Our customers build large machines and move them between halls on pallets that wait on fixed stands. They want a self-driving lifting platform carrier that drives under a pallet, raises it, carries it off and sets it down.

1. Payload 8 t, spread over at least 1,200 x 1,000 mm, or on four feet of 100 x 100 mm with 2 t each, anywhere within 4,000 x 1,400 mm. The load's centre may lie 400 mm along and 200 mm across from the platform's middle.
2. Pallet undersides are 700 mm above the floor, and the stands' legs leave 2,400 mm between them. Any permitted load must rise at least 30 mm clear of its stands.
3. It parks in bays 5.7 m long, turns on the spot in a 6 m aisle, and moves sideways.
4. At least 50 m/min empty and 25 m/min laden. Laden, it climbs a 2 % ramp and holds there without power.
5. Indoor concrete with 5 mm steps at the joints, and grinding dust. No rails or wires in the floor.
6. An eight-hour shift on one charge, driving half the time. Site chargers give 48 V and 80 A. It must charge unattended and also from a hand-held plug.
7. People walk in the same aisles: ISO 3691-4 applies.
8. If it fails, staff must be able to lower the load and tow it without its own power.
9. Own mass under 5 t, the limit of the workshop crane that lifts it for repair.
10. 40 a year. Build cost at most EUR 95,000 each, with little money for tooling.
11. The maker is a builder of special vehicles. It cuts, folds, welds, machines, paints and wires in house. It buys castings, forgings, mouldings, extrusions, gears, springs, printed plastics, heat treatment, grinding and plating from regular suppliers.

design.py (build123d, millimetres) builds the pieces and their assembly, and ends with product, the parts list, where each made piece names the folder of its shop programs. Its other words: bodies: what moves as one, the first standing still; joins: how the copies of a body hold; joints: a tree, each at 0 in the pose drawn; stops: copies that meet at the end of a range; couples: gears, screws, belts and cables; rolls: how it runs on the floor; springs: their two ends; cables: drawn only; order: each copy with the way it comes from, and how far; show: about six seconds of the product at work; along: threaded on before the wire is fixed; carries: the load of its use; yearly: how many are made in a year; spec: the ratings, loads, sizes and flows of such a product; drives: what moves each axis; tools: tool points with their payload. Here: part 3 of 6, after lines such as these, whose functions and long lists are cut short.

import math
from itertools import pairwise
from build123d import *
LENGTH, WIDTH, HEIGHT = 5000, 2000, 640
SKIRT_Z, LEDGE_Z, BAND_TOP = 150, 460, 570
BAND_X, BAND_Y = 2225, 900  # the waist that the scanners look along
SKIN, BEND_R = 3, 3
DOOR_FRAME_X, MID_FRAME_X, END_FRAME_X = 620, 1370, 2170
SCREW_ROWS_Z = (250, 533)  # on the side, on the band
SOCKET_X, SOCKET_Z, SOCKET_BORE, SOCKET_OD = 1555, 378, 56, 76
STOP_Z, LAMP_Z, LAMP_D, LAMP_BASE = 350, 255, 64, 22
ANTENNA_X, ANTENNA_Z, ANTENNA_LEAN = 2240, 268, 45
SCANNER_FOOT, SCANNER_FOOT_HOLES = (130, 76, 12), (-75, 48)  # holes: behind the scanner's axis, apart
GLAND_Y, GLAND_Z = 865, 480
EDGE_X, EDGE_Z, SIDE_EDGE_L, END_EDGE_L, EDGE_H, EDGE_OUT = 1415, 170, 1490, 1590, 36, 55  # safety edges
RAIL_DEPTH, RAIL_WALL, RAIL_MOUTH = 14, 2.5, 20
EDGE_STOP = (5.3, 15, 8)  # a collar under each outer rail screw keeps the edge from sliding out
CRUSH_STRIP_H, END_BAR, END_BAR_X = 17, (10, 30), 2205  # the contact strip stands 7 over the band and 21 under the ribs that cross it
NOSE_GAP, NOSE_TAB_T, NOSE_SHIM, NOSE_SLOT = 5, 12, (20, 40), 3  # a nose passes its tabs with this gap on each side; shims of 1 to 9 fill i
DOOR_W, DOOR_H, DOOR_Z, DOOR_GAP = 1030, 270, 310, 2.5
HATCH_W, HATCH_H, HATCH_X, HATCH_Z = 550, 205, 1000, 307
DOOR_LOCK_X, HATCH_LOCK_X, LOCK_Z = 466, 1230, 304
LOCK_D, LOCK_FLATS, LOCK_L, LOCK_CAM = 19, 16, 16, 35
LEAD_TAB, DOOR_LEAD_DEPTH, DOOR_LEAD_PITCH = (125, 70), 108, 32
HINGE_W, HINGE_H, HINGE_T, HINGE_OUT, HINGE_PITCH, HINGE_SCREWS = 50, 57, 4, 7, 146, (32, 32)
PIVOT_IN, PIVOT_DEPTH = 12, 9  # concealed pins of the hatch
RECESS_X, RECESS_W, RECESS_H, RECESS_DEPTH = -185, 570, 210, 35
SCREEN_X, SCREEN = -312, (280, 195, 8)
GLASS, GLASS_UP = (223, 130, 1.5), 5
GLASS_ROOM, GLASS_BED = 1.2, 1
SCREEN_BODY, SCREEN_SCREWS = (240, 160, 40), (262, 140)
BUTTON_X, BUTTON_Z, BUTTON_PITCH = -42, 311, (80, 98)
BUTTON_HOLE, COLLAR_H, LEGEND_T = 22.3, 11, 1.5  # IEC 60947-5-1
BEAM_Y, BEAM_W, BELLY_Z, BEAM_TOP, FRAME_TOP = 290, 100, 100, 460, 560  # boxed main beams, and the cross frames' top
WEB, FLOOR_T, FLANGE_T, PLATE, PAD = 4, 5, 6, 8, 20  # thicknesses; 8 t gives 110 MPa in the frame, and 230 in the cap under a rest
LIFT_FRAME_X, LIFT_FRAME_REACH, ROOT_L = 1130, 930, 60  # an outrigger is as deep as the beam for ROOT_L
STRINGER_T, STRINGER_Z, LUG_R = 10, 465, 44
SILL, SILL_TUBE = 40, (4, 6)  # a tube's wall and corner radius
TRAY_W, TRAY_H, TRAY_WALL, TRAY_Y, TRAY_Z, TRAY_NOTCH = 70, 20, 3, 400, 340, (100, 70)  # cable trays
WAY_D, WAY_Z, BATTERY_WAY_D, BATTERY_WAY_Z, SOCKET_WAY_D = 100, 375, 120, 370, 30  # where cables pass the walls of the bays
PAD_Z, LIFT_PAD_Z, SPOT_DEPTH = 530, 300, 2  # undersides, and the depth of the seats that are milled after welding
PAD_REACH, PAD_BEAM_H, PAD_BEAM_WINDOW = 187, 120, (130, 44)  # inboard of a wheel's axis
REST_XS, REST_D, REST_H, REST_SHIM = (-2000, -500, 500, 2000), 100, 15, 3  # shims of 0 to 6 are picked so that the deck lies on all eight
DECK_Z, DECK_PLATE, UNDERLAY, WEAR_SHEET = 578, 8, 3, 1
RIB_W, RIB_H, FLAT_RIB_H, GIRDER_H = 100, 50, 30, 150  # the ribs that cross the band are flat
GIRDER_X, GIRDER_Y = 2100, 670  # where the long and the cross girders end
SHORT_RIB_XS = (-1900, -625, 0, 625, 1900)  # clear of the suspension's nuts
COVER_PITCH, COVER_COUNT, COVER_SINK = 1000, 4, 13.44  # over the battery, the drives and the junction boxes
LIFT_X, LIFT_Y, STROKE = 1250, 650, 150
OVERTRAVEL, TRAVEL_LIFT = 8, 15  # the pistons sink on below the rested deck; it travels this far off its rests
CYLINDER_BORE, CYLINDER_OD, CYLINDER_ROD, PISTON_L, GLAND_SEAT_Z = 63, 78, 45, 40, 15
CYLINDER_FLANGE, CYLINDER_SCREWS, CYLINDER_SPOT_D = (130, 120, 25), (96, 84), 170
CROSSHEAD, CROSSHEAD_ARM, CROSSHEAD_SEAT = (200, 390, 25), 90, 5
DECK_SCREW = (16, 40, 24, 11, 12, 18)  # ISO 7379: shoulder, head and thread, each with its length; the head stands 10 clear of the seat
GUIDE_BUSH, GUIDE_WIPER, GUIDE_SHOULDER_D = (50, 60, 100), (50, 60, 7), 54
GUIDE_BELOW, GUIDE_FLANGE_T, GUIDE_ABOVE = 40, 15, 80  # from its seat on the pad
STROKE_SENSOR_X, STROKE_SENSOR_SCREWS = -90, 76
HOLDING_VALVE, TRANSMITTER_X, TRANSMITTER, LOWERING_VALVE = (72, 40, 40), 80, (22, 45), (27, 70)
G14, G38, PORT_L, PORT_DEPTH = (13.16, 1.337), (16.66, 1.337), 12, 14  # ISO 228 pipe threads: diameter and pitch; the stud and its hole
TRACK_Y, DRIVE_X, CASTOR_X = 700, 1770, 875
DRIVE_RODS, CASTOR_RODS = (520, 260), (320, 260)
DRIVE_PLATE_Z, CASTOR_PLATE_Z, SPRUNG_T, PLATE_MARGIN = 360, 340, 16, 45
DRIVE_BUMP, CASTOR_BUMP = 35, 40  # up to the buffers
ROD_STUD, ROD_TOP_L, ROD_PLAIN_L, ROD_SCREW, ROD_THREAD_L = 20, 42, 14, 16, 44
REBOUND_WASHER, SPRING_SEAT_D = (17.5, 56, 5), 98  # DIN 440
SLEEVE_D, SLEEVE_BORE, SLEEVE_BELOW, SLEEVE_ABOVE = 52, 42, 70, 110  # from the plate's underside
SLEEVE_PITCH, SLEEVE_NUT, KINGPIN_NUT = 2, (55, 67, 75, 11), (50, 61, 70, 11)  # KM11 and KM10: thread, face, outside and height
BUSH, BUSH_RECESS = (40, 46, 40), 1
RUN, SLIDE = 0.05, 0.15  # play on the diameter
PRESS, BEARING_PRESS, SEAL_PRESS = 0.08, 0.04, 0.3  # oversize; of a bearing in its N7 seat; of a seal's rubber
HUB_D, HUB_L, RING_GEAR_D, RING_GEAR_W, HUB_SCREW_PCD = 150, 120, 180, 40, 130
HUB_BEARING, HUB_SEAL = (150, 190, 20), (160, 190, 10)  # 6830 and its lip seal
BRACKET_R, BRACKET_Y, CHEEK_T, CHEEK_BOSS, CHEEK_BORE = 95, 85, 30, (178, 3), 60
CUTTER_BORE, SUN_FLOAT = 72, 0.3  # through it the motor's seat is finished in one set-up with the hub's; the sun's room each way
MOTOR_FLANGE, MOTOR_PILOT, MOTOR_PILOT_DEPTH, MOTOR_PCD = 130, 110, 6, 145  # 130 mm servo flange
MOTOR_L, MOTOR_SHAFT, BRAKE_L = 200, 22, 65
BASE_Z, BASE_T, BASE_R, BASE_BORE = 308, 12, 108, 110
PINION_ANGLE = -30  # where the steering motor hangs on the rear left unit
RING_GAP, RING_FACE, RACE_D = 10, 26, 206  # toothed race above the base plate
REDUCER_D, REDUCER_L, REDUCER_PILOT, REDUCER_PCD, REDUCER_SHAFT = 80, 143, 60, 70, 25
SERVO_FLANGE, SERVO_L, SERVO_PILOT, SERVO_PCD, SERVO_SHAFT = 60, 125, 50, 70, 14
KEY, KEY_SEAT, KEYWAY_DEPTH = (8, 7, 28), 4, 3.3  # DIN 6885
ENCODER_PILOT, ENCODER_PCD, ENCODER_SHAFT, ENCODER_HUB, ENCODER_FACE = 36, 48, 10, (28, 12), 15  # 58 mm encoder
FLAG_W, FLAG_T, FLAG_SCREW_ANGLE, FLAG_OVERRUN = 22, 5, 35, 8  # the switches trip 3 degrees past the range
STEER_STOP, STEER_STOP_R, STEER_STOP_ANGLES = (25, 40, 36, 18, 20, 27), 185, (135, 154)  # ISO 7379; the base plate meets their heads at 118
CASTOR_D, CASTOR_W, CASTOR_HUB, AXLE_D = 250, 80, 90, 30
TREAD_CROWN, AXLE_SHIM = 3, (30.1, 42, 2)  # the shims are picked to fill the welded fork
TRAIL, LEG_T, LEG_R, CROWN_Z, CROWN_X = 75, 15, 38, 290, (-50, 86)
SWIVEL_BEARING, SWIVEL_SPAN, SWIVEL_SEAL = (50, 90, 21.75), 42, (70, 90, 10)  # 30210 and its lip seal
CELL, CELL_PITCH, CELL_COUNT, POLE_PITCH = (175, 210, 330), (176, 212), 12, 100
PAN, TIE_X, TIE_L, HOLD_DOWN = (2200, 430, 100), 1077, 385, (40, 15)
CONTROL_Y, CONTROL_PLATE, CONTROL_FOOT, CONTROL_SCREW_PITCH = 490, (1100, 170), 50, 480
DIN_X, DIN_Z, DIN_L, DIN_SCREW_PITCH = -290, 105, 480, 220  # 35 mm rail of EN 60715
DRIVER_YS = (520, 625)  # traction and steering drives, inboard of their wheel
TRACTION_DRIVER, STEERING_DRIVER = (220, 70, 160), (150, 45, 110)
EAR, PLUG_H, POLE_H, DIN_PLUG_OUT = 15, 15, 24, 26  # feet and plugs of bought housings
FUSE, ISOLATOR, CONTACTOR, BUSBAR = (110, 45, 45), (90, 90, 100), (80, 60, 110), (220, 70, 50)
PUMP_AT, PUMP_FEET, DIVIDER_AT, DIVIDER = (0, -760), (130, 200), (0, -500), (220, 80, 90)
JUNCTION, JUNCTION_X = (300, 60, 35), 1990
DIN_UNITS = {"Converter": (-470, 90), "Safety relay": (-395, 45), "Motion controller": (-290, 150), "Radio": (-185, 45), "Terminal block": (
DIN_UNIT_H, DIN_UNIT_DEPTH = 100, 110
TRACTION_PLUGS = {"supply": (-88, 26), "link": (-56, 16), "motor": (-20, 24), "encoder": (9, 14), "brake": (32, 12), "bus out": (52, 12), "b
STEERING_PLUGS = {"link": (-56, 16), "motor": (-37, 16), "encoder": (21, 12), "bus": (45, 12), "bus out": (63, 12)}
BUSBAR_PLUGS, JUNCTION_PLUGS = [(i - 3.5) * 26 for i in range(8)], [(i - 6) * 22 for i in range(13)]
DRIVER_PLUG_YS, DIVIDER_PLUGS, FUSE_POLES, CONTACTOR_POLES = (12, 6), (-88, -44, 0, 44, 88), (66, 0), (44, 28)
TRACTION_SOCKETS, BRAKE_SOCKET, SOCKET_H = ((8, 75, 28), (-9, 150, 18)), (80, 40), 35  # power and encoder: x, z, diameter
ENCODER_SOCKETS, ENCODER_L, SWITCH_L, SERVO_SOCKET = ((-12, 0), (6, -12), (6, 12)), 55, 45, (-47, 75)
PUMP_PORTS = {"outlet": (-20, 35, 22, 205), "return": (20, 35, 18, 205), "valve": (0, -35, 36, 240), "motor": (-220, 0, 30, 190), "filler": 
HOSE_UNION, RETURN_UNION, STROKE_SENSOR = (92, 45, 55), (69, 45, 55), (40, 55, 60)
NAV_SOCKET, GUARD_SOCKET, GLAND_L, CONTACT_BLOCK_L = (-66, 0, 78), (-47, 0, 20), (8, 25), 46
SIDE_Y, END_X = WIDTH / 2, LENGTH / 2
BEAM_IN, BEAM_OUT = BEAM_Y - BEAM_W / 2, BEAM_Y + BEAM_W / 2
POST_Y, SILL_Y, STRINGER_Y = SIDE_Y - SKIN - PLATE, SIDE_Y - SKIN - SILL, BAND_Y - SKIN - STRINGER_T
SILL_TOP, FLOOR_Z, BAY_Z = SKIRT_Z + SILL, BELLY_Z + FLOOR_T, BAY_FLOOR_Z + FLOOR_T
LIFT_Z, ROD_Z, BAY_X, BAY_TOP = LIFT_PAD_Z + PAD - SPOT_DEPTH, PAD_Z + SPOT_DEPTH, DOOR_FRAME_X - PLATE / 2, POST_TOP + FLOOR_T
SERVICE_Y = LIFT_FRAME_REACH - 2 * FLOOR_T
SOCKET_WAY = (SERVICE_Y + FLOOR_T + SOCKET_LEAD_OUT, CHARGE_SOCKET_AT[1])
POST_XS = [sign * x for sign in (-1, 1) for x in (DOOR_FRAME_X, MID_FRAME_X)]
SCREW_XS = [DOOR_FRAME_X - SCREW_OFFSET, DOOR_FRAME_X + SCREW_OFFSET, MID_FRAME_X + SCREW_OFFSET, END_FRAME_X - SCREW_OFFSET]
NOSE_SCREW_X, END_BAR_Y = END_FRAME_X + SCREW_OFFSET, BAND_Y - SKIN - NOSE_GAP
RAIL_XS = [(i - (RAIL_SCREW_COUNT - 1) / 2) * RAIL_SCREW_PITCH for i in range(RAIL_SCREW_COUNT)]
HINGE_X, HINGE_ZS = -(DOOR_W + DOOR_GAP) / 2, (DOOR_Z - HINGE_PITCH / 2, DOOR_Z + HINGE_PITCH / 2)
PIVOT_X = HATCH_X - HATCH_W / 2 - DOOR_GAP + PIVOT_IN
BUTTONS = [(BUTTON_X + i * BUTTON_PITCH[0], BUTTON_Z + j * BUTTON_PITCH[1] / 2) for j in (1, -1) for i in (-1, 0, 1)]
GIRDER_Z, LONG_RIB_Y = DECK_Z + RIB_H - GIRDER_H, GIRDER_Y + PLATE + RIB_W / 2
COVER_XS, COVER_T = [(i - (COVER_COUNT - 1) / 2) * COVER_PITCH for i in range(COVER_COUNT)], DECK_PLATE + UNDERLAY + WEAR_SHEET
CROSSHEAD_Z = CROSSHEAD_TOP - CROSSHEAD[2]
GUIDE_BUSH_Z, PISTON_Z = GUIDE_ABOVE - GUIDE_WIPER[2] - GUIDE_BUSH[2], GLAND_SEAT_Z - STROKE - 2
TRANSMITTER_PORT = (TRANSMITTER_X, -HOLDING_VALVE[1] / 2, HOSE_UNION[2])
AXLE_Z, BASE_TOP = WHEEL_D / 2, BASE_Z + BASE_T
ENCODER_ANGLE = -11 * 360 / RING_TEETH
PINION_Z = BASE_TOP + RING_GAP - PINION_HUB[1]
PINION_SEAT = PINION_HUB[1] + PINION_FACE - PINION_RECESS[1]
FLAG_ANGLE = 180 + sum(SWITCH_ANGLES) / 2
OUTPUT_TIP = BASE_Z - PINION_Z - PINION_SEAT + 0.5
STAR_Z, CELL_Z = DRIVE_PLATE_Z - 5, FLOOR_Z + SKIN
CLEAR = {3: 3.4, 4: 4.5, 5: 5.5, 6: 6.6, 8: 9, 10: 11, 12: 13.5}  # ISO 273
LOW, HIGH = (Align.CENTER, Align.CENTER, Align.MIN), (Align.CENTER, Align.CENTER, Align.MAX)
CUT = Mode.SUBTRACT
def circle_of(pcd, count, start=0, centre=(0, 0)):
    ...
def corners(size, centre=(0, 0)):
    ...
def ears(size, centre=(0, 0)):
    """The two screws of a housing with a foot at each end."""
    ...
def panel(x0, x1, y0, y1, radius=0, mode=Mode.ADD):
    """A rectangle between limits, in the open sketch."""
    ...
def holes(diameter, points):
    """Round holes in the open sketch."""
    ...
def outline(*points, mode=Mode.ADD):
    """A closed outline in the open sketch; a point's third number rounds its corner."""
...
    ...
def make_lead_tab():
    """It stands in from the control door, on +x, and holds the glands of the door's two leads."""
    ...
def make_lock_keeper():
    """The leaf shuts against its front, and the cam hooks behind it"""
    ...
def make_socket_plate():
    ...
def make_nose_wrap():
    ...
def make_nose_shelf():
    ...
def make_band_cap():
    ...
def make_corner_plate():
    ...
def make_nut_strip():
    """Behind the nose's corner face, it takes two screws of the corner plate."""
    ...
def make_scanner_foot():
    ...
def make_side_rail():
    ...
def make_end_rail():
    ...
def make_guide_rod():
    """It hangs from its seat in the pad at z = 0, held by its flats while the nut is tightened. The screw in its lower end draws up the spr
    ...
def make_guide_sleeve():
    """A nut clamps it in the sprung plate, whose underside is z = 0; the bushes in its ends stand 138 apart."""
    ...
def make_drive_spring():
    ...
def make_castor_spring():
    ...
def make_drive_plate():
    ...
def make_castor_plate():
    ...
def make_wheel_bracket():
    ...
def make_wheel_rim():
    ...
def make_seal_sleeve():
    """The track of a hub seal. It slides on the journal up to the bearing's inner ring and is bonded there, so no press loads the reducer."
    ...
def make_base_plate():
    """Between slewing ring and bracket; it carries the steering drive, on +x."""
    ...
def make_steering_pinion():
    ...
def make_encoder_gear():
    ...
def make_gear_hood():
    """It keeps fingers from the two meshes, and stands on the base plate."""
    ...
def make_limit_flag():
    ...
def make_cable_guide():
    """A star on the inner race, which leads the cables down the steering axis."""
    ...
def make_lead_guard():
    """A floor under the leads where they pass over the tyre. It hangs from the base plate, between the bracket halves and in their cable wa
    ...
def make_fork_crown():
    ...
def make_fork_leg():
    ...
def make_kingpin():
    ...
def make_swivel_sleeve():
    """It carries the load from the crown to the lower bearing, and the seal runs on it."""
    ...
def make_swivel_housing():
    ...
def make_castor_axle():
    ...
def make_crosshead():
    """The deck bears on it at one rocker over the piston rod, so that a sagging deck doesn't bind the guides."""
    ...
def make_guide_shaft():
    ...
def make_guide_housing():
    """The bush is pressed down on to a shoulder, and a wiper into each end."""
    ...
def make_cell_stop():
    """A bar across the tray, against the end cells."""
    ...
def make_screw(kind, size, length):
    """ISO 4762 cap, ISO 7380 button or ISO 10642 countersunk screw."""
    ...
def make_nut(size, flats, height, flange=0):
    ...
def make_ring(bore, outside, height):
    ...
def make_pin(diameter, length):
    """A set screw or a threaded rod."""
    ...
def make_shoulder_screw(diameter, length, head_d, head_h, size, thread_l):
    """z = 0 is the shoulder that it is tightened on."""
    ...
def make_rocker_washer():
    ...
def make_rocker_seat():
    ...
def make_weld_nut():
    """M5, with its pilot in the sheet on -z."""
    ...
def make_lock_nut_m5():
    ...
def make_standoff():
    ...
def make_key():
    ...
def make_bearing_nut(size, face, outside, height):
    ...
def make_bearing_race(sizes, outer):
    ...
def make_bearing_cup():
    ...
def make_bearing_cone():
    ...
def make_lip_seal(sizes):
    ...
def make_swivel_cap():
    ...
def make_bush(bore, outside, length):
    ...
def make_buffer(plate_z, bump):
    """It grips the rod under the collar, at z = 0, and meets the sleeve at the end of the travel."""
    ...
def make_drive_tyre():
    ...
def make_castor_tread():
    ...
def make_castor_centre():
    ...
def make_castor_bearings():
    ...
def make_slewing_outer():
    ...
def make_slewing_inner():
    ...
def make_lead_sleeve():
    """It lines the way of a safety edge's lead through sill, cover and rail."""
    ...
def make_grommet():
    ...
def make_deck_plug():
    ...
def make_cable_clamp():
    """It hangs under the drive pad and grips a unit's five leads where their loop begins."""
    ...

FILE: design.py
# Bought: motors, reducers, brakes and encoders. z = 0 is the flange face, and the housing lies on +z


def d_shaft(diameter, z0, z1, play=0):
    """A shaft end with a flat, or the socket for it."""
    with BuildPart() as shaft:
        with BuildSketch(Plane.XY.offset(z0)):
            Circle(diameter / 2 + play)
            panel(0.4 * diameter + play, diameter, -diameter, diameter, mode=CUT)
        extrude(amount=z1 - z0)
    return shaft.part


def servo_stator(flange, length, pilot, pcd, screw, shaft):
    lip = flange / 11
    with BuildPart() as stator:
        with BuildSketch():
            RectangleRounded(flange, flange, flange / 15)
            holes(CLEAR[screw], circle_of(pcd, 4, 45))
        extrude(amount=round(lip))
        with BuildSketch(Plane.XY.offset(round(lip))):
            Rectangle(flange, flange)
            Rectangle(pcd - 2.2 * screw, pcd - 2.2 * screw, rotation=45, mode=Mode.INTERSECT)
        extrude(amount=length - round(lip))
        Cylinder(pilot / 2, lip / 3, align=HIGH)
        Hole(shaft / 2 + RUN)
        with Locations((0, 0, 2 * lip)):
            Cylinder(0.27 * flange + 0.5, length - 4 * lip, align=LOW, mode=CUT)
    return stator.part

def servo_rotor(flange, length, shaft, reach):
    lip = flange / 11
    with BuildPart() as rotor:
        Cylinder(shaft / 2, length - 2, align=LOW)
        add(d_shaft(shaft, -reach, 0))
        with Locations((0, 0, 2 * lip + RUN)):
            Cylinder(0.27 * flange, length - 4 * lip - 2 * RUN, align=LOW)
    return rotor.part


def make_traction_stator():
    with BuildPart() as stator:
        add(servo_stator(MOTOR_FLANGE, MOTOR_L, MOTOR_PILOT, MOTOR_PCD, 8, MOTOR_SHAFT))
        for x, z, diameter in TRACTION_SOCKETS:
            with Locations(Pos(x, MOTOR_FLANGE / 2, z) * Rot(-90, 0, 0)):
                Box(diameter + 8, diameter + 8, 10, align=LOW)
                Cylinder(diameter / 2, SOCKET_H, align=LOW)
    return stator.part


def make_traction_rotor():
    return servo_rotor(MOTOR_FLANGE, MOTOR_L, MOTOR_SHAFT, 58)


def make_traction_encoder():
    with BuildPart() as encoder:
        revolve(half_section((0, 0), (96, 0), (92, 35, 5), (0, 35)), Axis.Z)
    return encoder.part


def make_hub_journal():
    """One end of the fixed carrier of the planetary hub reducer; z = 0 is the wheel's middle."""
    land, end, neck, collar = RING_GEAR_W / 2, HUB_L / 2, 40 + 2 * SUN_FLOAT, 50 + 2 * SUN_FLOAT
    with BuildPart() as journal:
        revolve(half_section((collar, land - 4), (HUB_D + 10, land - 4), (HUB_D + 10, land), (HUB_D, land), (HUB_D, end, 1), (neck, end), (neck, land + RUN), (collar, land + RUN)), Axis.Z)
        with Locations(*[(*p, end) for p in HUB_HOLES]):
            Hole(10 / 2, 20)
    return journal.part


def make_hub_gear_set():
    side = [(41, RING_GEAR_W / 2 - 4.1), (HUB_D + 11, RING_GEAR_W / 2 - 4.1), (HUB_D + 11, RING_GEAR_W / 2 - 0.5), (RING_GEAR_D + PRESS, RING_GEAR_W / 2 - 0.5, 1)]
    with BuildPart() as gears:
        revolve(half_section(*side, *[(d, -z, *rest) for d, z, *rest in reversed(side)]), Axis.Z)
        add(Pos(RING_GEAR_D / 2 - KEY_SEAT, 0) * make_key(), mode=CUT)
    return gears.part


def make_hub_sun():
    with BuildPart() as sun:
        Cylinder(40 / 2, HUB_L)
        with Locations((0, 0, RING_GEAR_W / 2 - 1.5), (0, 0, 1.5 - RING_GEAR_W / 2)):
            Cylinder(50 / 2, 3)
        add(d_shaft(MOTOR_SHAFT, -BRACKET_Y - 40, -HUB_L / 2))  # for the brake
        add(d_shaft(MOTOR_SHAFT, BRACKET_Y - 60, HUB_L / 2, 0.01), mode=CUT)
    return sun.part


def make_brake_body():
    with BuildPart() as body:
        with BuildSketch():
            RectangleRounded(MOTOR_FLANGE, MOTOR_FLANGE, 12)
            holes(CLEAR[8], MOTOR_HOLES)
        extrude(amount=12)
        revolve(half_section((0, -4), (MOTOR_PILOT, -4), (MOTOR_PILOT, 0), (124, 0), (124, BRAKE_L, 4), (0, BRAKE_L)), Axis.Z)
        revolve(half_section((0, -4), (37, -4), (37, 19.9), (101, 19.9), (101, 28.1), (37, 28.1), (37, 44), (0, 44)), Axis.Z, mode=CUT)
        with Locations(Pos(0, *BRAKE_SOCKET) * Rot(-90, 0, 0)):
            Cylinder(15 / 2, 22, align=HIGH)  # plug
        with BuildSketch(Plane.XY.offset(BRAKE_L)), Locations((-40, -20), (40, -20)):
            RegularPolygon(13 / 2, 6, major_radius=False)  # release screws, reached under the skirt
        extrude(amount=5)
    return body.part


def make_brake_disc():
    with BuildPart() as disc:
        revolve(half_section((0, 10), (36, 10), (36, 20), (100, 20), (100, 28), (36, 28), (36, 38), (0, 38)), Axis.Z)
        add(d_shaft(MOTOR_SHAFT, 10, 38, 0.01), mode=CUT)
    return disc.part


def make_steering_stator():
    with BuildPart() as stator:
        add(servo_stator(SERVO_FLANGE, SERVO_L - 20, SERVO_PILOT, SERVO_PCD, 5, SERVO_SHAFT))
        with Locations((0, SERVO_SOCKET[0] + 5, SERVO_SOCKET[1])):
            Box(26, 24, 50, align=LOW)  # plug for power and encoder
    return stator.part


def make_steering_rotor():
    return servo_rotor(SERVO_FLANGE, SERVO_L - 20, SERVO_SHAFT, 30)


def make_steering_motor_encoder():
    with BuildPart() as encoder:
        with BuildSketch():
            Rectangle(SERVO_FLANGE, SERVO_FLANGE)
            Rectangle(SERVO_PCD - 11, SERVO_PCD - 11, rotation=45, mode=Mode.INTERSECT)
        extrude(amount=20)
    return encoder.part


def make_steering_reducer():
    with BuildPart() as housing:
        revolve(half_section((0, -3), (REDUCER_PILOT, -3, 0.5), (REDUCER_PILOT, 0), (REDUCER_D, 0), (REDUCER_D, REDUCER_L), (0, REDUCER_L)), Axis.Z)
        with BuildSketch(Plane.XY.offset(REDUCER_L)):
            RectangleRounded(REDUCER_D, REDUCER_D, 6)
        extrude(amount=-20)
        revolve(half_section(
            (0, -3), (32.1, -3), (32.1, 39.95), (60.1, 39.95), (60.1, 70.05), (24.1, 70.05), (24.1, 89.95), (40.1, 89.95), (40.1, 100.05), (24.1, 100.05),
            (24.1, REDUCER_L - 4), (SERVO_PILOT + RUN, REDUCER_L - 4), (SERVO_PILOT + RUN, REDUCER_L), (0, REDUCER_L)), Axis.Z, mode=CUT)
        with PolarLocations(REDUCER_PCD / 2, 4, 45):
            Hole(6 / 2, 12)
        with Locations((0, 0, REDUCER_L)), PolarLocations(SERVO_PCD / 2, 4, 45):
            Hole(5 / 2, 14)
    return housing.part


def make_reducer_output():
    shoulder, tip = BASE_Z - PINION_Z, OUTPUT_TIP
    with BuildPart() as shaft:
        revolve(half_section((6, tip), (REDUCER_SHAFT, tip, 0.5), (REDUCER_SHAFT, shoulder), (32, shoulder), (32, 40), (60, 40), (60, 70), (25, 70), (25, 59.5), (0, 59.5), (0, tip + 16), (6, tip + 16)), Axis.Z)
        with Locations((REDUCER_SHAFT / 2 - 4, 0, shoulder - PINION_SEAT / 2)):
            add(make_key(), mode=CUT)
    return shaft.part


def make_reducer_sun():
    with BuildPart() as sun:
        revolve(half_section((0, 60), (24, 60), (24, 90), (40, 90), (40, 100), (24, 100), (24, REDUCER_L - 6), (0, REDUCER_L - 6)), Axis.Z)
        add(d_shaft(SERVO_SHAFT, REDUCER_L - 32, REDUCER_L, 0.01), mode=CUT)
    return sun.part


def make_encoder_body():
    with BuildPart() as body:
        revolve(half_section((10.1, -8), (ENCODER_PILOT, -8, 0.5), (ENCODER_PILOT, 0), (58, 0), (58, ENCODER_L, 2), (0, ENCODER_L), (0, 25.05), (30.1, 25.05), (30.1, 19.95), (10.1, 19.95)), Axis.Z)
        with PolarLocations(ENCODER_PCD / 2, 3):
            Hole(4 / 2, 10)
        with Locations(*[(*p, ENCODER_L) for p in ENCODER_SOCKETS]):
            Cylinder(12 / 2, PLUG_H, align=LOW)  # plugs for the bus and the two limit switches
    return body.part


def make_encoder_shaft():
    with BuildPart() as shaft:
        revolve(half_section((0, -12), (ENCODER_SHAFT, -12), (ENCODER_SHAFT, 20), (30, 20), (30, 25), (0, 25)), Axis.Z)
        add(d_shaft(ENCODER_SHAFT, -42, -12))
    return shaft.part


def make_limit_switch():
    with BuildPart() as switch:
        Cylinder(12 / 2, SWITCH_L, align=HIGH)
    return switch.part


# Bought: hydraulics


def make_cylinder_barrel():
    """z = 0 is the underside of its flange; the oil runs down inside the wall from the holding valve."""
    floor = PISTON_Z - PISTON_L - OVERTRAVEL
    with BuildPart() as barrel:
        revolve(half_section(
            (0, floor - 20), (CYLINDER_OD, floor - 20, 3), (CYLINDER_OD, 80, 3), (CYLINDER_ROD + 2 * RUN, 80), (CYLINDER_ROD + 2 * RUN, GLAND_SEAT_Z), (CYLINDER_BORE + 2 * RUN, GLAND_SEAT_Z),
            (CYLINDER_BORE + 2 * RUN, floor), (0, floor)), Axis.Z)
        with BuildSketch():
            RectangleRounded(*CYLINDER_FLANGE[:2], 12)
            holes(CYLINDER_OD - 2, [(0, 0)])
            holes(CLEAR[12], corners(CYLINDER_SCREWS))
        extrude(amount=CYLINDER_FLANGE[2])
        with Locations((CYLINDER_OD / 2 - 6, 0, HOSE_UNION[2])):
            Box(*HOLDING_VALVE, align=(Align.MIN, Align.CENTER, Align.CENTER))
        with Locations(Pos(*TRANSMITTER_PORT) * UPRIGHT):  # G1/4, between the holding valve and the piston
            Hole(G14[0] / 2, PORT_DEPTH)
        for union, diameter in ((HOSE_UNION, 22), (RETURN_UNION, 18)):  # G3/8 to the piston, G1/4 to the rod's side and the valve's pilot
            with Locations(Pos(*union) * Rot(-90, 0, 0)):
                Cylinder(diameter / 2, 25, align=HIGH)
    return barrel.part


def make_cylinder_rod():
    top, bottom = CROSSHEAD_Z + CROSSHEAD_SEAT - LIFT_Z, PISTON_Z - PISTON_L
    with BuildPart() as rod:
        revolve(half_section((0, bottom), (CYLINDER_BORE, bottom), (CYLINDER_BORE, PISTON_Z), (CYLINDER_ROD, PISTON_Z), (CYLINDER_ROD, top, 1), (12, top), (12, top - 26), (0, top - 26)), Axis.Z)
    return rod.part


def make_port_unit(port, diameter, length):
    """A valve or a transmitter that is screwed into a port, on -z, by its hexagon."""
    with BuildPart() as body:
        revolve(half_section((0, -PORT_L), (port[0], -PORT_L, 1), (port[0], 0), (diameter - 2, 0), (diameter - 2, length, 1), (0, length)), Axis.Z)
        with BuildSketch():
            RegularPolygon(diameter / 2, 6, major_radius=False)
        extrude(amount=10)
    return body.part


def make_flow_divider():
    with BuildPart() as divider:
        add(housing(DIVIDER, 6, [(x, 0, 24) for x in DIVIDER_PLUGS]))
        with Locations((0, 0, DIVIDER[2] + PLUG_H)):
            Hole(G38[0] / 2, PORT_DEPTH)  # the common port
    return divider.part


def make_power_pack():
    """Motor on -x, pump and valves in the middle, tank on +x."""
    with BuildPart() as pack:
        with BuildSketch():
            RectangleRounded(PUMP_FEET[0] + 30, PUMP_FEET[1] + 30, 10)
            holes(CLEAR[6], corners(PUMP_FEET))
        extrude(amount=4)
        Box(90, 140, 180, align=LOW)
        with Locations(Pos(0, 0, 105) * Rot(0, 90, 0)):
            add(Solid.revolve(half_section((0, -290), (128, -290, 8), (128, -45), (100, -45), (100, 45), (160, 45), (160, 345, 15), (0, 345)), 360, Axis.Z))
        with Locations(Pos(0, -70, 110) * Rot(90, 0, 0)):  # hand pump, toward the door, with the socket for its lever
            Cylinder(44 / 2, 45, align=LOW)
            with Locations((0, 0, 45)):
                Hole(20 / 2, 35)
        for x, y, diameter, height in PUMP_PORTS.values():
            with Locations((x, y, 150)):
                Cylinder(diameter / 2, height - 150, align=LOW)
    return pack.part


def make_deck_rest():
    with BuildPart() as rest:
        revolve(half_section((0, -28), (10, -28, 1), (10, 0), (REST_D, 0), (REST_D, REST_H, 2), (0, REST_H)), Axis.Z)
    return rest.part


# Bought: electrics


def housing(size, screw, plugs=(), fins=0):
    """A unit on two feet. plugs: (x, y, diameter) on its top."""
    length, width, height = size
    with BuildPart() as unit:
        with BuildSketch():
            RectangleRounded(length + 2 * EAR + 20, min(width, 40), 5)
            holes(CLEAR[screw], ears(size))
        extrude(amount=4)
        with BuildSketch():
            RectangleRounded(length, width, 4)
            if fins:
                with Locations((0, -width / 2)), GridLocations(length / (fins + 1), 0, fins, 1):
                    Rectangle(length / (fins + 1) / 2, width / 3, mode=CUT)
        extrude(amount=height)
        for x, y, diameter in plugs:
            with Locations((x, y, height)):
                Cylinder(diameter / 2, PLUG_H, align=LOW)
    return unit.part


def make_stroke_sensor():
    with BuildPart() as sensor:
        with BuildSketch():
            RectangleRounded(36, STROKE_SENSOR_SCREWS + 18, 5)
            holes(CLEAR[6], [(0, y) for _, y in STROKE_SENSOR_HOLES])
        extrude(amount=4)
        Box(*STROKE_SENSOR, align=LOW)
        Cylinder(18 / 2, STROKE_SENSOR[2] + 3, align=LOW)  # lens, under the crosshead
    return sensor.part


def make_cell():
    with BuildPart() as cell:
        with BuildSketch():
            RectangleRounded(*CELL[:2], 6)
        extrude(amount=CELL[2])
        with Locations((0, 0, CELL[2])):
            with GridLocations(POLE_PITCH, 0, 2, 1):
                Cylinder(26 / 2, POLE_H, align=LOW)
            with Locations((0, -55)):
                Cylinder(30 / 2, 8, align=LOW)  # valve
    return cell.part


def make_din_rail():
    side = [(17.5, 7.5), (17.5, 6.5), (13.5, 6.5), (13.5, 0)]
    back = [(12.5, 1), (12.5, 7.5)]
    half = [*back, *side]
    with BuildPart() as rail:
        with BuildSketch(Plane.YZ):
            outline(*half, *[(-y, z) for y, z in reversed(half)])
        extrude(amount=DIN_L / 2, both=True)
        with GridLocations(DIN_SCREW_PITCH, 0, 3, 1):
            Hole(CLEAR[5] / 2)
    return rail.part


def make_din_unit(width, height, depth):
    """A housing that clips on the 35 mm rail, with its plugs along the top."""
    with BuildPart() as unit:
        with BuildSketch(Plane.YZ):
            panel(-height / 2, height / 2, 4, depth)
            panel(-17.5, 17.5, 6.5, 7.5, mode=CUT)
            outline((-16.8, 6.5), (-18.5, 4), (18.5, 4), (16.8, 6.5), mode=CUT)
        extrude(amount=width / 2, both=True)
        with Locations((0, height / 2, DIN_PLUG_OUT - 8)):
            Box(width - 6, 2 * PLUG_H, depth - DIN_PLUG_OUT, align=LOW)
    return unit.part


def din_unit(name):
    x, width = DIN_UNITS[name]
    return Pos(x, DIN_Z) * make_din_unit(width, DIN_UNIT_H, DIN_UNIT_DEPTH)


def make_screen():
    with BuildPart() as screen:
        with BuildSketch():
            RectangleRounded(*SCREEN[:2], 5)
        extrude(amount=SCREEN[2])
        chamfer(screen.edges().group_by(Axis.Z)[-1], 2)
        with BuildSketch():
            RectangleRounded(*SCREEN_BODY[:2], 3)
        extrude(amount=-SCREEN_BODY[2])
        with Locations((0, GLASS_UP, SCREEN[2])):
            Box(GLASS[0] + 2 * GLASS_ROOM, GLASS[1] + 2 * GLASS_ROOM, GLASS[2] + GLASS_BED, align=HIGH, mode=CUT)
        with GridLocations(*SCREEN_SCREWS, 2, 2):
            Cylinder(4 / 2, 6.5, align=LOW, mode=CUT)
    return screen.part


def make_screen_glass():
    with BuildPart() as glass:
        Box(*GLASS, align=HIGH)
    return glass.part


def make_screen_gasket():
    with BuildPart() as gasket:
        with BuildSketch():
            Rectangle(GLASS[0] + 2 * GLASS_ROOM, GLASS[1] + 2 * GLASS_ROOM)
            Rectangle(GLASS[0] - 8, GLASS[1] - 8, mode=CUT)
        extrude(amount=-GLASS_BED)
    return gasket.part


def make_button_body(collar=30, height=COLLAR_H):
    """A 22 mm operator: collar in front of z = 0, thread behind."""
    with BuildPart() as body:
        revolve(half_section((0, -16), (22, -16, 0.5), (22, 0), (collar, 0), (collar, height, 1), (0, height)), Axis.Z)
    return body.part


def make_contact_block():
    with BuildPart() as block:
        Cylinder(29 / 2, 16, align=HIGH)
        Cylinder(22 / 2, 16, align=HIGH, mode=CUT)
        with Locations((0, 0, -16)):
            Box(30, 40, CONTACT_BLOCK_L - 16, align=HIGH)
    return block.part


def make_button_cap():
    with BuildPart() as cap:
        revolve(half_section((0, 0), (25, 0), (25, 3, 1), (0, 3)), Axis.Z)
    return cap.part


def make_selector_knob():
    with BuildPart() as knob:
        Cylinder(24 / 2, 3, align=LOW)
        with BuildSketch():
            SlotOverall(26, 7, rotation=45)
        extrude(amount=16, taper=3)
    return knob.part


def make_switch_key():
    """The spare key hangs from it on a ring."""
    hole_z, ring_r = 22, 9
    with BuildPart() as key:
        Cylinder(18 / 2, 3, align=LOW)
        spare = Plane((0, -2 * ring_r - hole_z - 4, hole_z), x_dir=(1, 0, 1), z_dir=(-1, 0, 1))
        for plane, tip in ((Plane.YZ.rotated((0, 0, 30)), 0), (spare, -12)):
            with BuildSketch(plane):
                outline((-4, tip), (4, tip), (4, 8), (11, 12, 3), (11, 28, 6), (-11, 28, 6), (-11, 12, 3), (-4, 8))
                holes(5, [(0, hole_z)])
            extrude(amount=1, both=True)
        with Locations((0, -ring_r - 2, hole_z)):
            Torus(ring_r, 0.8)
    return key.part


def make_legend_holder():
    with BuildPart() as holder:
        with BuildSketch():
            Circle(17)
            panel(-17, 17, 0, 52, 0)
            holes(BUTTON_HOLE, [(0, 0)])
        extrude(amount=LEGEND_T)
    return holder.part


def make_legend_tag():
    with BuildPart() as tag:
        Box(28, 22, 1, align=LOW)
    return tag.part


def make_stop_head():
    with BuildPart() as head:
        revolve(half_section((0, 0), (28, 0), (28, 12), (40, 18), (40, 28, 2), (0, 30)), Axis.Z)
    return head.part


def make_lamp_dome():
    with BuildPart() as dome:
        Cylinder(LAMP_D / 2 - 1, 3, align=LOW)
        with Locations((0, 0, 3)):
            Sphere(LAMP_D / 2 - 1, arc_size1=0, align=LOW)
    return dome.part


def make_nav_scanner():
    """It looks along +x, through 270 degrees."""
    with BuildPart() as scanner:
        for z0, z1 in ((0, 12), (76, 88)):
            with BuildSketch(Plane.XY.offset(z0)):
                Circle(44)
                panel(-44, 0, -36, 36, 6)
            extrude(amount=z1 - z0)
        with BuildSketch():
            panel(-44, -32, -24, 24, 4)
        extrude(amount=88)
        with Locations(Pos(*NAV_SOCKET) * Rot(0, 90, 0)):
            Cylinder(16 / 2, 22, align=LOW)  # plug
        with Locations(*SCANNER_HOLES):
            Hole(5 / 2, 9)
    return scanner.part


def make_nav_window():
    with BuildPart() as window:
        Cone(39, 43, 64, align=LOW)
        split(bisect_by=Plane.YZ.offset(-32))
    return window.part


def make_guard_scanner():
    with BuildPart() as scanner:
        with BuildSketch():
            RectangleRounded(62, 60, 6)
        extrude(amount=40)
        with Locations((3, 0, 40)):
            Cone(28, 26, 20, align=LOW)
        with Locations(Pos(*GUARD_SOCKET) * Rot(0, 90, 0)):
            Cylinder(14 / 2, 16, align=LOW)  # plug
        with Locations(*SCANNER_HOLES):
            Hole(5 / 2, 9)
    return scanner.part


def make_gland():
    inside, outside = GLAND_L
    with BuildPart() as gland:
        revolve(half_section((6, -inside), (16, -inside), (16, 0), (15, 0), (15, 6), (21, 6), (21, outside, 3), (6, outside)), Axis.Z)
        with BuildSketch():
            RegularPolygon(19 / 2, 6, major_radius=False)
            holes(6, [(0, 0)])
        extrude(amount=3.5)
    return gland.part


def make_antenna():
    with BuildPart() as antenna:
        revolve(half_section((0, -10), (6.35, -10), (6.35, 0), (12, 0), (12, 36, 2), (0, 36)), Axis.Z)
        with Locations(Pos(0, 0, 29) * Rot(0, 0, ANTENNA_LEAN) * Rot(-82, 0, 0)):
            Cone(13 / 2, 8 / 2, 118, align=LOW)
    return antenna.part


def make_safety_edge(length):
    """A rubber profile round a contact strip, with capped ends; its barbed foot clips into the rail, between the stops."""
    half, neck, lip = EDGE_H / 2, RAIL_MOUTH / 2, RAIL_DEPTH - RAIL_WALL
    with BuildPart() as edge:
        with BuildSketch(Plane.YZ):
            outline((-half, RAIL_DEPTH), (half, RAIL_DEPTH), (half - 2, EDGE_OUT, 15), (2 - half, EDGE_OUT, 15))
        extrude(amount=length / 2, both=True)
        fillet([e for e in edge.edges() if abs(e.center().X) > 1 and e.center().Z > RAIL_DEPTH + 1], 6)
        with BuildSketch(Plane.YZ):
            outline((-neck - 2, lip), (2 - neck, lip - 5), (neck - 2, lip - 5), (neck + 2, lip))
            panel(-neck, neck, lip, RAIL_DEPTH)
        extrude(amount=RAIL_XS[-1] - EDGE_STOP[1] / 2 - 0.5, both=True)
    return edge.part


def make_crush_strip():
    """A contact strip all round, just inside the band: the sinking deck presses a hand or an arm on to it."""
    with BuildPart() as strip:
        with BuildSketch():
            for inset, mode in ((0, Mode.ADD), (STRINGER_T, CUT)):  # it steps in from the stringers to the nose tabs
                side = [(END_FRAME_X - 30, STRINGER_Y + STRINGER_T - inset), (END_FRAME_X, END_BAR_Y - inset), (END_BAR_X + END_BAR[0] - inset, END_BAR_Y - inset)]
                end = [*side, *[(x, -y) for x, y in reversed(side)]]
                outline(*end, *[(-x, -y) for x, y in end], mode=mode)
        extrude(amount=CRUSH_STRIP_H)
        fillet(strip.edges().group_by(Axis.Z)[-1], 4)
    return strip.part


def hinge_leaf(sign):
    with BuildPart() as leaf:
        with BuildSketch():
            panel(sign * 6.5, sign * HINGE_W / 2, -HINGE_H / 2, HINGE_H / 2, 2)
        extrude(amount=HINGE_T)
        with Locations(*[(sign * HINGE_SCREWS[0] / 2, j * HINGE_SCREWS[1] / 2, HINGE_T) for j in (-1, 1)]):
            CounterSinkHole(CLEAR[5] / 2, 11.2 / 2, counter_sink_angle=90)
    return leaf.part


def make_hinge_frame_leaf():
    """The outer knuckles carry the pin."""
    with BuildPart() as leaf:
        add(hinge_leaf(-1))
        for y in (-HINGE_H / 6, HINGE_H / 2):
            with BuildSketch(Plane.XZ.offset(-y)):
                panel(-8, 0, 0, HINGE_T)
                with Locations((0, HINGE_OUT)):
                    Circle(6)
            extrude(amount=HINGE_H / 3)
        with Locations((0, 0, HINGE_OUT)):
            Cylinder(6 / 2, HINGE_H, rotation=(90, 0, 0))
    return leaf.part


def make_hinge_door_leaf():
    with BuildPart() as leaf:
        add(hinge_leaf(1))
        with BuildSketch(Plane.XZ):
            panel(0, 8, 0, HINGE_T)
            with Locations((0, HINGE_OUT)):
                Circle(6)
            holes(6.1, [(0, HINGE_OUT)])
        extrude(amount=HINGE_H / 6 - 0.1, both=True)
    return leaf.part


def make_pivot_pin():
    """It stands beyond the opening, on -z; z = 0 is the edge of the hatch."""
    with BuildPart() as pin:
        with Locations((0, 0, -DOOR_GAP)):
            Box(20, 2 * (PIVOT_DEPTH - SKIN), 10, align=HIGH)
            Cylinder(10 / 2, DOOR_GAP - 0.1, align=LOW)
            Cylinder(6 / 2, 16, align=LOW)
    return pin.part


def make_pivot_eye():
    with BuildPart() as eye:
        Box(12, 2 * (PIVOT_DEPTH - SKIN), 20, align=LOW)
        Hole(6.1 / 2)
    return eye.part


def make_lock_barrel():
    with BuildPart() as barrel:
        Cylinder(LOCK_D / 2, LOCK_L, align=HIGH)
        Box(LOCK_D, LOCK_FLATS, 40, mode=Mode.INTERSECT)
        revolve(half_section((0, 0), (30, 0), (30, 5, 2), (0, 5)), Axis.Z)
        Hole(13.1 / 2)
    return barrel.part


def make_lock_plug():
    grip = LOCK_L + RUN
    with BuildPart() as plug:
        revolve(half_section((0, -grip), (13, -grip), (13, 5.05), (16, 5.05), (16, 6.5), (0, 6.5)), Axis.Z)
        with Locations((0, 0, 6.5)):
            Box(2.3, 8, 14, mode=CUT)  # keyway
        with Locations((0, 0, -grip)):
            Box(7, 7, 3, align=HIGH)
    return plug.part


def make_lock_cam():
    with BuildPart() as cam:
        with BuildSketch(Plane.XY.offset(-LOCK_L - RUN)):
            panel(-8, LOCK_CAM, -8, 8, 5)
            Rectangle(7, 7, mode=CUT)
        extrude(amount=-3)
    return cam.part


# Where the units stand: front left, rear left, rear right, front right. In each, y runs inboard


def on_side(y):
    return Pos(0, -y, 0) * UPRIGHT


def quarters(x, y):
    return [turn * Pos(sign * x, -y) for turn in HALF_TURNS for sign in (-1, 1)]


def each(frames, points, z=0, turn=Location()):
    """A place at each point of each frame."""
    return [frame * Pos(*p, z) * turn for frame in frames for p in points]


def lifted(frames, z, turn=Location()):
    return each(frames, [(0, 0)], z, turn)


ABOUT_FACE = Rot(0, 180, 0)
FACES, BANDS = ([turn * on_side(y) for turn in HALF_TURNS] for y in (SIDE_Y, BAND_Y))
DRIVES, CASTORS, LIFTS = quarters(DRIVE_X, TRACK_Y), quarters(CASTOR_X, TRACK_Y), quarters(LIFT_X, LIFT_Y)
RINGS = [drive * turn for drive, turn in zip(DRIVES, HALF_TURNS[::-1] * 2)]  # on two units the steering motor hangs inboard
BASES = lifted(RINGS, 0, Rot(0, 0, PINION_ANGLE))
AXLES = lifted(DRIVES, AXLE_Z, Location(Plane((0, 0, 0), x_dir=(-1, 0, 0), z_dir=(0, 1, 0))))
WHEEL_SIDES = [axle * turn for axle in AXLES for turn in (Location(), ABOUT_FACE)]
CHEEKS = lifted(WHEEL_SIDES, BRACKET_Y)
MOTORS, BRAKES = CHEEKS[::2], CHEEKS[1::2]
REDUCERS, PINIONS = each(BASES, [PINION_SPOT], BASE_Z, OVER), each(BASES, [PINION_SPOT], PINION_Z)
SERVOS = lifted(REDUCERS, REDUCER_L)
ENCODERS = each(BASES, [ENCODER_SPOT], BASE_Z, Rot(0, 0, ENCODER_ANGLE) * OVER)
ENCODER_GEARS = each(BASES, [ENCODER_SPOT], BASE_TOP + 2, Rot(0, 0, ENCODER_ANGLE))
FLAGS = lifted(BASES, BASE_TOP + RING_GAP - FLAG_T, Rot(0, 0, FLAG_ANGLE - 180))
FORKS = [castor * turn for castor, turn in zip(CASTORS, HALF_TURNS * 2)]  # the wheels trail toward the middle
CASTOR_AXLES = [fork * Pos(TRAIL, 0, CASTOR_D / 2) * UPRIGHT for fork in FORKS]
CASTOR_WHEELS = [axle * Pos(0, 0, sign * CASTOR_HUB / 2) for axle in CASTOR_AXLES for sign in (-1, 1)]
DRIVE_CORNERS, CASTOR_CORNERS = each(DRIVES, corners(DRIVE_RODS)), each(CASTORS, corners(CASTOR_RODS))
ROD_PLACES = DRIVE_CORNERS + CASTOR_CORNERS
SLEEVES = lifted(DRIVE_CORNERS, DRIVE_PLATE_Z) + lifted(CASTOR_CORNERS, CASTOR_PLATE_Z)
BUSH_SEATS = [Pos(0, 0, BUSH_RECESS - SLEEVE_BELOW), Pos(0, 0, SLEEVE_ABOVE - BUSH_RECESS) * OVER]
GUIDES, WIPER_SEATS = each(LIFTS, GUIDE_SPOTS), [Pos(0, 0, -GUIDE_BELOW), Pos(0, 0, GUIDE_ABOVE) * OVER]
TRANSMITTERS = lifted(LIFTS, LIFT_Z, Pos(*TRANSMITTER_PORT) * UPRIGHT)
RESTS = each(HALF_TURNS, [(x, -BEAM_Y) for x in REST_XS], BEAM_TOP)
TRACTION_DRIVERS, STEERING_DRIVERS = (each(DRIVES, [(0, y)], FLOOR_Z) for y in DRIVER_YS)
NOSE_SCREWS = [faces[(k + i) % 2] * Pos(sign * NOSE_SCREW_X, z) for k in (0, 1) for faces, z in zip((FACES, BANDS), SCREW_ROWS_Z) for i, sign in enumerate((1, -1))]
SOCKETS = each(FACES, [(-SOCKET_X, SOCKET_Z), (SOCKET_X, SOCKET_Z)])
END_FACES = [turn * Pos(END_X, 0) * END_FACE for turn in HALF_TURNS]
RAILS = [face * Pos(0, EDGE_Z) * turn * Pos(EDGE_X, 0) for face in FACES for turn in HALF_TURNS[::-1]] + each(END_FACES, [(0, EDGE_Z)])
CORNER_PLATES = [turn * face for turn in HALF_TURNS for face in CORNER_FACES]
STOPS, LAMPS = (each(CORNER_PLATES, [(0, z)], SKIN) for z in (STOP_Z, LAMP_Z))
SCANNER_FEET, GUARD_SCANNERS = (lifted(HALF_TURNS, LEDGE_Z, at) for at in (NAV_SCANNER, GUARD_SCANNER))
NAV_SCANNERS = lifted(SCANNER_FEET, SCANNER_FOOT[2])
GLANDS = each([turn * END_FACE for turn in HALF_TURNS], [(-GLAND_Y, GLAND_Z), (GLAND_Y, GLAND_Z)], BAND_X)
ANTENNAS = each(FACES[::-1], [(-ANTENNA_X, ANTENNA_Z)])
JUNCTIONS = lifted(HALF_TURNS, FLOOR_Z, JUNCTION_AT)
BAY_ENDS = [Pos(-BAY_X, 0) * ACROSS, Pos(BAY_X, 0) * END_FACE]  # the front and the rear wall of the control bay; z runs out of it
TRAY_WAYS, SOCKET_WAYS = ([wall * Pos(-end * y, z) for wall, end in zip(BAY_ENDS, (-1, 1))] for y, z in ((TRAY_Y, WAY_Z), SOCKET_WAY))
BATTERY_WAY, BATTERY_LEAD_X = on_side(BEAM_OUT) * Pos(0, BATTERY_WAY_Z) * ABOUT_FACE, (CELL_PITCH[0] - POLE_PITCH) / 2
HINGES = each(FACES, [(HINGE_X, z) for z in HINGE_ZS])
PIVOTS = [face * Pos(PIVOT_X, HATCH_Z + sign * HATCH_H / 2, -PIVOT_DEPTH) * Rot(sign * 90, 0, 0) for face in FACES for sign in (-1, 1)]
LOCKS = each(FACES, [(DOOR_LOCK_X, LOCK_Z), (HATCH_LOCK_X, LOCK_Z)])
RECESS = FACES[0] * Pos(0, 0, -RECESS_DEPTH)
DOOR_TAB = FACES[0] * Pos(RECESS_X - RECESS_W / 2 - 2 * SKIN, BUTTON_Z - BUTTON_PITCH[1] / 2 + DOOR_LEAD_PITCH / 2) * Rot(0, 90, 0) * OVER
DOOR_GLANDS = each([DOOR_TAB], DOOR_LEAD_HOLES[::-1])
OPERATORS = each([RECESS], BUTTONS)  # key switch, selector and metal button; below them three push buttons
LEGENDS = OPERATORS[:2] + OPERATORS[3:]

CONTROLS = Pos(0, 0, BAY_Z) * on_side(CONTROL_Y)
SERVICE = on_side(SERVICE_Y)
PUMP_FLOOR = HALF_TURNS[1] * Pos(0, 0, BAY_Z)
DIVIDER_PORT = PUMP_FLOOR * Pos(*DIVIDER_AT, DIVIDER[2] + PLUG_H)
CELLS = each(HALF_TURNS, [((i - (CELL_COUNT - 1) / 2) * CELL_PITCH[0], -CELL_PITCH[1] / 2) for i in range(CELL_COUNT)], CELL_Z)
RIB_Z, GIRDER_AXIS_Z, HOLD_DOWN_Z = DECK_Z + RIB_H / 2, GIRDER_Z + GIRDER_H / 2, CELL_Z + CELL[2]
TIE_SEATS = [Pos(0, 0, CELL_Z + HOLD_DOWN[1]), Pos(0, 0, BELLY_Z) * OVER, Pos(0, 0, HOLD_DOWN_Z) * OVER, Pos(0, 0, HOLD_DOWN_Z + HOLD_DOWN[1])]
CENTRE_RIB_XS, EDGE_RIB_XS = [(i - COVER_COUNT / 2) * COVER_PITCH for i in range(COVER_COUNT + 1)], sorted((*SHORT_RIB_XS, -LIFT_X, LIFT_X))
FLAT_RIB_Z = DECK_Z + RIB_H - FLAT_RIB_H / 2
SHORT_RIB_Y, EDGE_RIB_Y = (BEAM_OUT + GIRDER_Y + PLATE) / 2, (LONG_RIB_Y + RIB_W / 2 + SIDE_Y - RIB_H) / 2
GIRDER_ENDS, RIB_ENDS = (
    [Pos(at.position) * (END_FACE if at.position.X > 0 else ACROSS) for at in lifted(quarters(GIRDER_X, y), z)] for y, z in ((BEAM_Y, GIRDER_AXIS_Z), (LONG_RIB_Y, RIB_Z)))
COVERS = [Pos(x, 0, HEIGHT - COVER_T) for x in COVER_XS]

if __name__ == "__main__":
    beam_web, beam_flange, beam_cap, outrigger, lift_outrigger = make_beam_web(), make_beam_flange(), make_beam_cap(), make_outrigger(), make_lift_outrigger()
    bulkhead, diaphragm, stringer, side_sill, end_sill, post = make_bulkhead(), make_diaphragm(), make_stringer(), make_side_sill(), make_end_sill(), make_post()
    hanger, hoist_socket, nose_arm, cable_tray = make_socket_hanger(), make_hoist_socket(), make_nose_arm(), make_cable_tray()
    drive_pad, castor_pad, lift_pad, deck_rest = make_drive_pad(), make_castor_pad(), make_lift_pad(), make_deck_rest()
    beam_rib, bay_wall, drive_beam, castor_beam, end_bar = make_beam_rib(), make_bay_wall(), make_drive_beam(), make_castor_beam(), make_end_bar()
    end_post, nose_tab, nose_shim, rest_shim, rib_cap = make_end_post(), make_nose_tab(), make_nose_shim(), make_rest_shim(), make_rib_cap()
    side_rim, end_rim, corner_rim, deck_seat = make_side_rim(), make_end_rim(), make_corner_rim(), make_deck_seat()
    cross_girder, mid_girder, end_girder, girder_cap = make_cross_girder(), make_mid_girder(), make_end_girder(), make_girder_cap()
    long_rib, nose_rib, centre_rib, short_rib, edge_rib = make_long_rib(), make_nose_rib(), make_centre_rib(), make_short_rib(), make_edge_rib()
    deck_cover, deck_plug, edge_stop = make_deck_cover(), make_deck_plug(), make_ring(*EDGE_STOP)
    vent_panel, hatch_panel, door_panel, hatch, keeper = make_vent_panel(), make_hatch_panel(), make_door_panel(), make_hatch(), make_lock_keeper()
    socket_plate, nose_wrap, nose_shelf, band_cap, corner_plate = make_socket_plate(), make_nose_wrap(), make_nose_shelf(), make_band_cap(), make_corner_plate()
    side_rail, end_rail, side_edge, end_edge = make_side_rail(), make_end_rail(), make_safety_edge(SIDE_EDGE_L), make_safety_edge(END_EDGE_L)
    scanner_foot, gland, gland_nut, antenna, lead_sleeve, nut_strip = make_scanner_foot(), make_gland(), make_nut(16, 22, 5), make_antenna(), make_lead_sleeve(), make_nut_strip()
    nav_scanner, nav_window, guard_scanner = make_nav_scanner(), make_nav_window(), make_guard_scanner()
    frame_leaf, door_leaf, pivot_pin, pivot_eye = make_hinge_frame_leaf(), make_hinge_door_leaf(), make_pivot_pin(), make_pivot_eye()
    lock_barrel, lock_plug, lock_cam, lock_nut = make_lock_barrel(), make_lock_plug(), make_lock_cam(), make_nut(LOCK_D, 22, 3)
    button_body, contact_block, button_cap, legend_holder, legend_tag = make_button_body(), make_contact_block(), make_button_cap(), make_legend_holder(), make_legend_tag()
    stop_head, lamp_base, lamp_dome = make_stop_head(), make_button_body(LAMP_D, LAMP_BASE), make_lamp_dome()
    guide_rod, rod_bush, flange_nut, rebound_washer = make_guide_rod(), make_bush(*BUSH), make_nut(ROD_STUD, 30, 20, 42.8), make_ring(*REBOUND_WASHER)
    guide_sleeve, drive_buffer, castor_buffer = make_guide_sleeve(), make_buffer(DRIVE_PLATE_Z, DRIVE_BUMP), make_buffer(CASTOR_PLATE_Z, CASTOR_BUMP)
    lead_guard, steering_stop, axle_shim = make_lead_guard(), make_shoulder_screw(*STEER_STOP), make_ring(*AXLE_SHIM)
    drive_spring, castor_spring, drive_plate, castor_plate = make_drive_spring(), make_castor_spring(), make_drive_plate(), make_castor_plate()
    bracket, wheel_rim, tyre, seal_sleeve, hub_seal = make_wheel_bracket(), make_wheel_rim(), make_drive_tyre(), make_seal_sleeve(), make_lip_seal(HUB_SEAL)
    inner_race, outer_race = make_bearing_race(HUB_BEARING, False), make_bearing_race(HUB_BEARING, True)
    journal, gear_set, hub_sun, brake_body, brake_disc = make_hub_journal(), make_hub_gear_set(), make_hub_sun(), make_brake_body(), make_brake_disc()
    traction_stator, traction_rotor, traction_encoder = make_traction_stator(), make_traction_rotor(), make_traction_encoder()
    base_plate, slewing_outer, slewing_inner, limit_flag = make_base_plate(), make_slewing_outer(), make_slewing_inner(), make_limit_flag()
    reducer, reducer_output, reducer_sun, pinion, key = make_steering_reducer(), make_reducer_output(), make_reducer_sun(), make_steering_pinion(), make_key()
    steering_stator, steering_rotor, motor_encoder = make_steering_stator(), make_steering_rotor(), make_steering_motor_encoder()
    encoder_body, encoder_shaft, encoder_gear, set_screw = make_encoder_body(), make_encoder_shaft(), make_encoder_gear(), make_pin(4, 10)
    limit_switch, switch_nut, cable_guide, grommet, pinion_washer = make_limit_switch(), make_nut(12, 17, 4), make_cable_guide(), make_grommet(), make_ring(6.4, 30, 2)
    gear_hood, cable_clamp, lead_tab, cell_stop, weld_nut, hinge_nut = make_gear_hood(), make_cable_clamp(), make_lead_tab(), make_cell_stop(), make_weld_nut(), make_lock_nut_m5()
    crown, leg, kingpin, swivel_sleeve, swivel_housing = make_fork_crown(), make_fork_leg(), make_kingpin(), make_swivel_sleeve(), make_swivel_housing()
    cup, cone, swivel_seal, swivel_cap = make_bearing_cup(), make_bearing_cone(), make_lip_seal(SWIVEL_SEAL), make_swivel_cap()
    kingpin_nut, sleeve_nut, transmitter = make_bearing_nut(*KINGPIN_NUT), make_bearing_nut(*SLEEVE_NUT), make_port_unit(G14, *TRANSMITTER)
    castor_axle, castor_tread, castor_centre, castor_bearings = make_castor_axle(), make_castor_tread(), make_castor_centre(), make_castor_bearings()
    barrel, piston_rod, crosshead, stroke_sensor = make_cylinder_barrel(), make_cylinder_rod(), make_crosshead(), make_stroke_sensor()
    guide_shaft, guide_housing, guide_bush, guide_wiper = make_guide_shaft(), make_guide_housing(), make_bush(*GUIDE_BUSH), make_lip_seal(GUIDE_WIPER)
    rocker_washer, rocker_seat, shoulder_screw = make_rocker_washer(), make_rocker_seat(), make_shoulder_screw(*DECK_SCREW)
    cell, tie_rod, tie_nut, standoff, antenna_nut = make_cell(), make_pin(10, TIE_L), make_nut(10, 15, 10, 21.8), make_standoff(), make_nut(6.35, 8, 2)
    traction_driver = housing(TRACTION_DRIVER, 6, [(x, DRIVER_PLUG_YS[0], d) for x, d in TRACTION_PLUGS.values()], fins=12)
    steering_driver = housing(STEERING_DRIVER, 6, [(x, DRIVER_PLUG_YS[1], d) for x, d in STEERING_PLUGS.values()], fins=8)
    contactor, junction = housing(CONTACTOR, 6, [(*p, 22) for p in corners(CONTACTOR_POLES)]), housing(JUNCTION, 6, [(x, 0, 15) for x in JUNCTION_PLUGS])
    m3x6, m4x20, m5x12, m5x16 = (make_screw("cap", *size) for size in ((3, 6), (4, 20), (5, 12), (5, 16)))
    m6x10, m6x20, m8x16, m8x25, m10x30 = (make_screw("cap", *size) for size in ((6, 10), (6, 20), (8, 16), (8, 25), (10, 30)))
    m5x20, m5x30, m6x30, m10x50, m12x40, m16x45 = (make_screw("cap", *size) for size in ((5, 20), (5, 30), (6, 30), (10, 50), (12, 40), (16, 45)))
    b4x8, b5x10, b5x12, b5x20, b6x10, b6x16, b6x20 = (make_screw("button", *size) for size in ((4, 8), (5, 10), (5, 12), (5, 20), (6, 10), (6, 16), (6, 20)))
    c5x14, c6x20 = (make_screw("countersunk", *size) for size in ((5, 14), (6, 20)))
    assembly = Compound(children=[
        *[turn * Pos(0, -BEAM_Y, BELLY_Z) * beam_flange for turn in HALF_TURNS],  # Beam flange
        *[turn * on_side(y) * beam_web for turn in HALF_TURNS for y in (BEAM_IN, BEAM_OUT - WEB)],  # Beam web
        *[turn * Pos(sign * x, -BEAM_Y) * ACROSS * beam_rib for turn in HALF_TURNS for sign in (-1, 1) for x in (DOOR_FRAME_X, LIFT_FRAME_X, MID_FRAME_X)],  # Beam rib
        *[turn * Pos(0, -BEAM_Y, BEAM_TOP - PLATE) * beam_cap for turn in HALF_TURNS],  # Beam cap
        *[Pos(x, 0) * ACROSS * diaphragm for x in (-MID_FRAME_X, -LIFT_FRAME_X, LIFT_FRAME_X, MID_FRAME_X)],  # Diaphragm
        *[turn * Pos(END_FRAME_X, 0) * ACROSS * bulkhead for turn in HALF_TURNS],  # Bulkhead
        *[at * cable_tray for at in lifted(quarters((DOOR_FRAME_X + END_FRAME_X) / 2, TRAY_Y), TRAY_Z)],  # Cable tray
        *[at * ACROSS * bay_wall for at in quarters(DOOR_FRAME_X, 0)],  # Bay wall
        *[at * ACROSS * outrigger for at in quarters(MID_FRAME_X, 0)],  # Outrigger
        *[at * ACROSS * lift_outrigger for at in quarters(LIFT_FRAME_X, 0)],  # Lift outrigger
        *[at * on_side(-PAD_REACH - PLATE) * drive_beam for at in DRIVES],  # Drive beam
        *[at * on_side(-PAD_REACH - PLATE) * castor_beam for at in CASTORS],  # Castor beam
        *[at * drive_pad for at in lifted(DRIVES, PAD_Z)],  # Drive pad
        *[at * castor_pad for at in lifted(CASTORS, PAD_Z)],  # Castor pad
        *[at * lift_pad for at in lifted(LIFTS, LIFT_PAD_Z)],  # Lift pad
        *[turn * on_side(STRINGER_Y) * stringer for turn in HALF_TURNS],  # Stringer
        *[at * turn * nose_tab for at, turn in zip(lifted(NOSE_SCREWS, -SKIN - NOSE_GAP - NOSE_TAB_T), HALF_TURNS * 4)],  # Nose tab
        *[turn * Pos(END_BAR_X + END_BAR[0] / 2, 0, FRAME_TOP) * Rot(0, 0, 90) * end_bar for turn in HALF_TURNS],  # End bar
        Pos(0, 0, FRAME_TOP) * make_crush_strip(),  # Crush strip-1
        *[at * side_sill for at in each(FACES, [(0, EDGE_Z)], -SKIN - SILL / 2)],  # Side sill
        *[at * post for at in each(FACES, [(x, 0) for x in POST_XS], -SKIN - PLATE)],  # Post
        *[at * end_post for at in each(FACES, [(-SCREW_XS[-1], 0), (SCREW_XS[-1], 0)], -SKIN - PLATE)],  # End post
        *[at * hoist_socket for at in lifted(SOCKETS, STRINGER_Y + STRINGER_T - SIDE_Y)],  # Hoist socket
        *[at * turn * hanger for at in lifted(FACES, -SKIN - PLATE / 2) for turn in (ABOUT_FACE, Location())],  # Socket hanger
        *[turn * on_side(y) * nose_arm for turn in HALF_TURNS for y in (-BEAM_Y, BEAM_Y)],  # Nose arm
        *[at * end_sill for at in each(END_FACES, [(0, EDGE_Z)], -SKIN - SILL / 2)],  # End sill
        Pos(0, 0, BELLY_Z) * make_battery_floor(),  # Battery floor-1
        Pos(0, 0, BELLY_Z) * make_rear_shelf(),  # Rear shelf-1
        Pos(0, 0, BELLY_Z) * HALF_TURNS[1] * make_front_shelf(),  # Front shelf-1
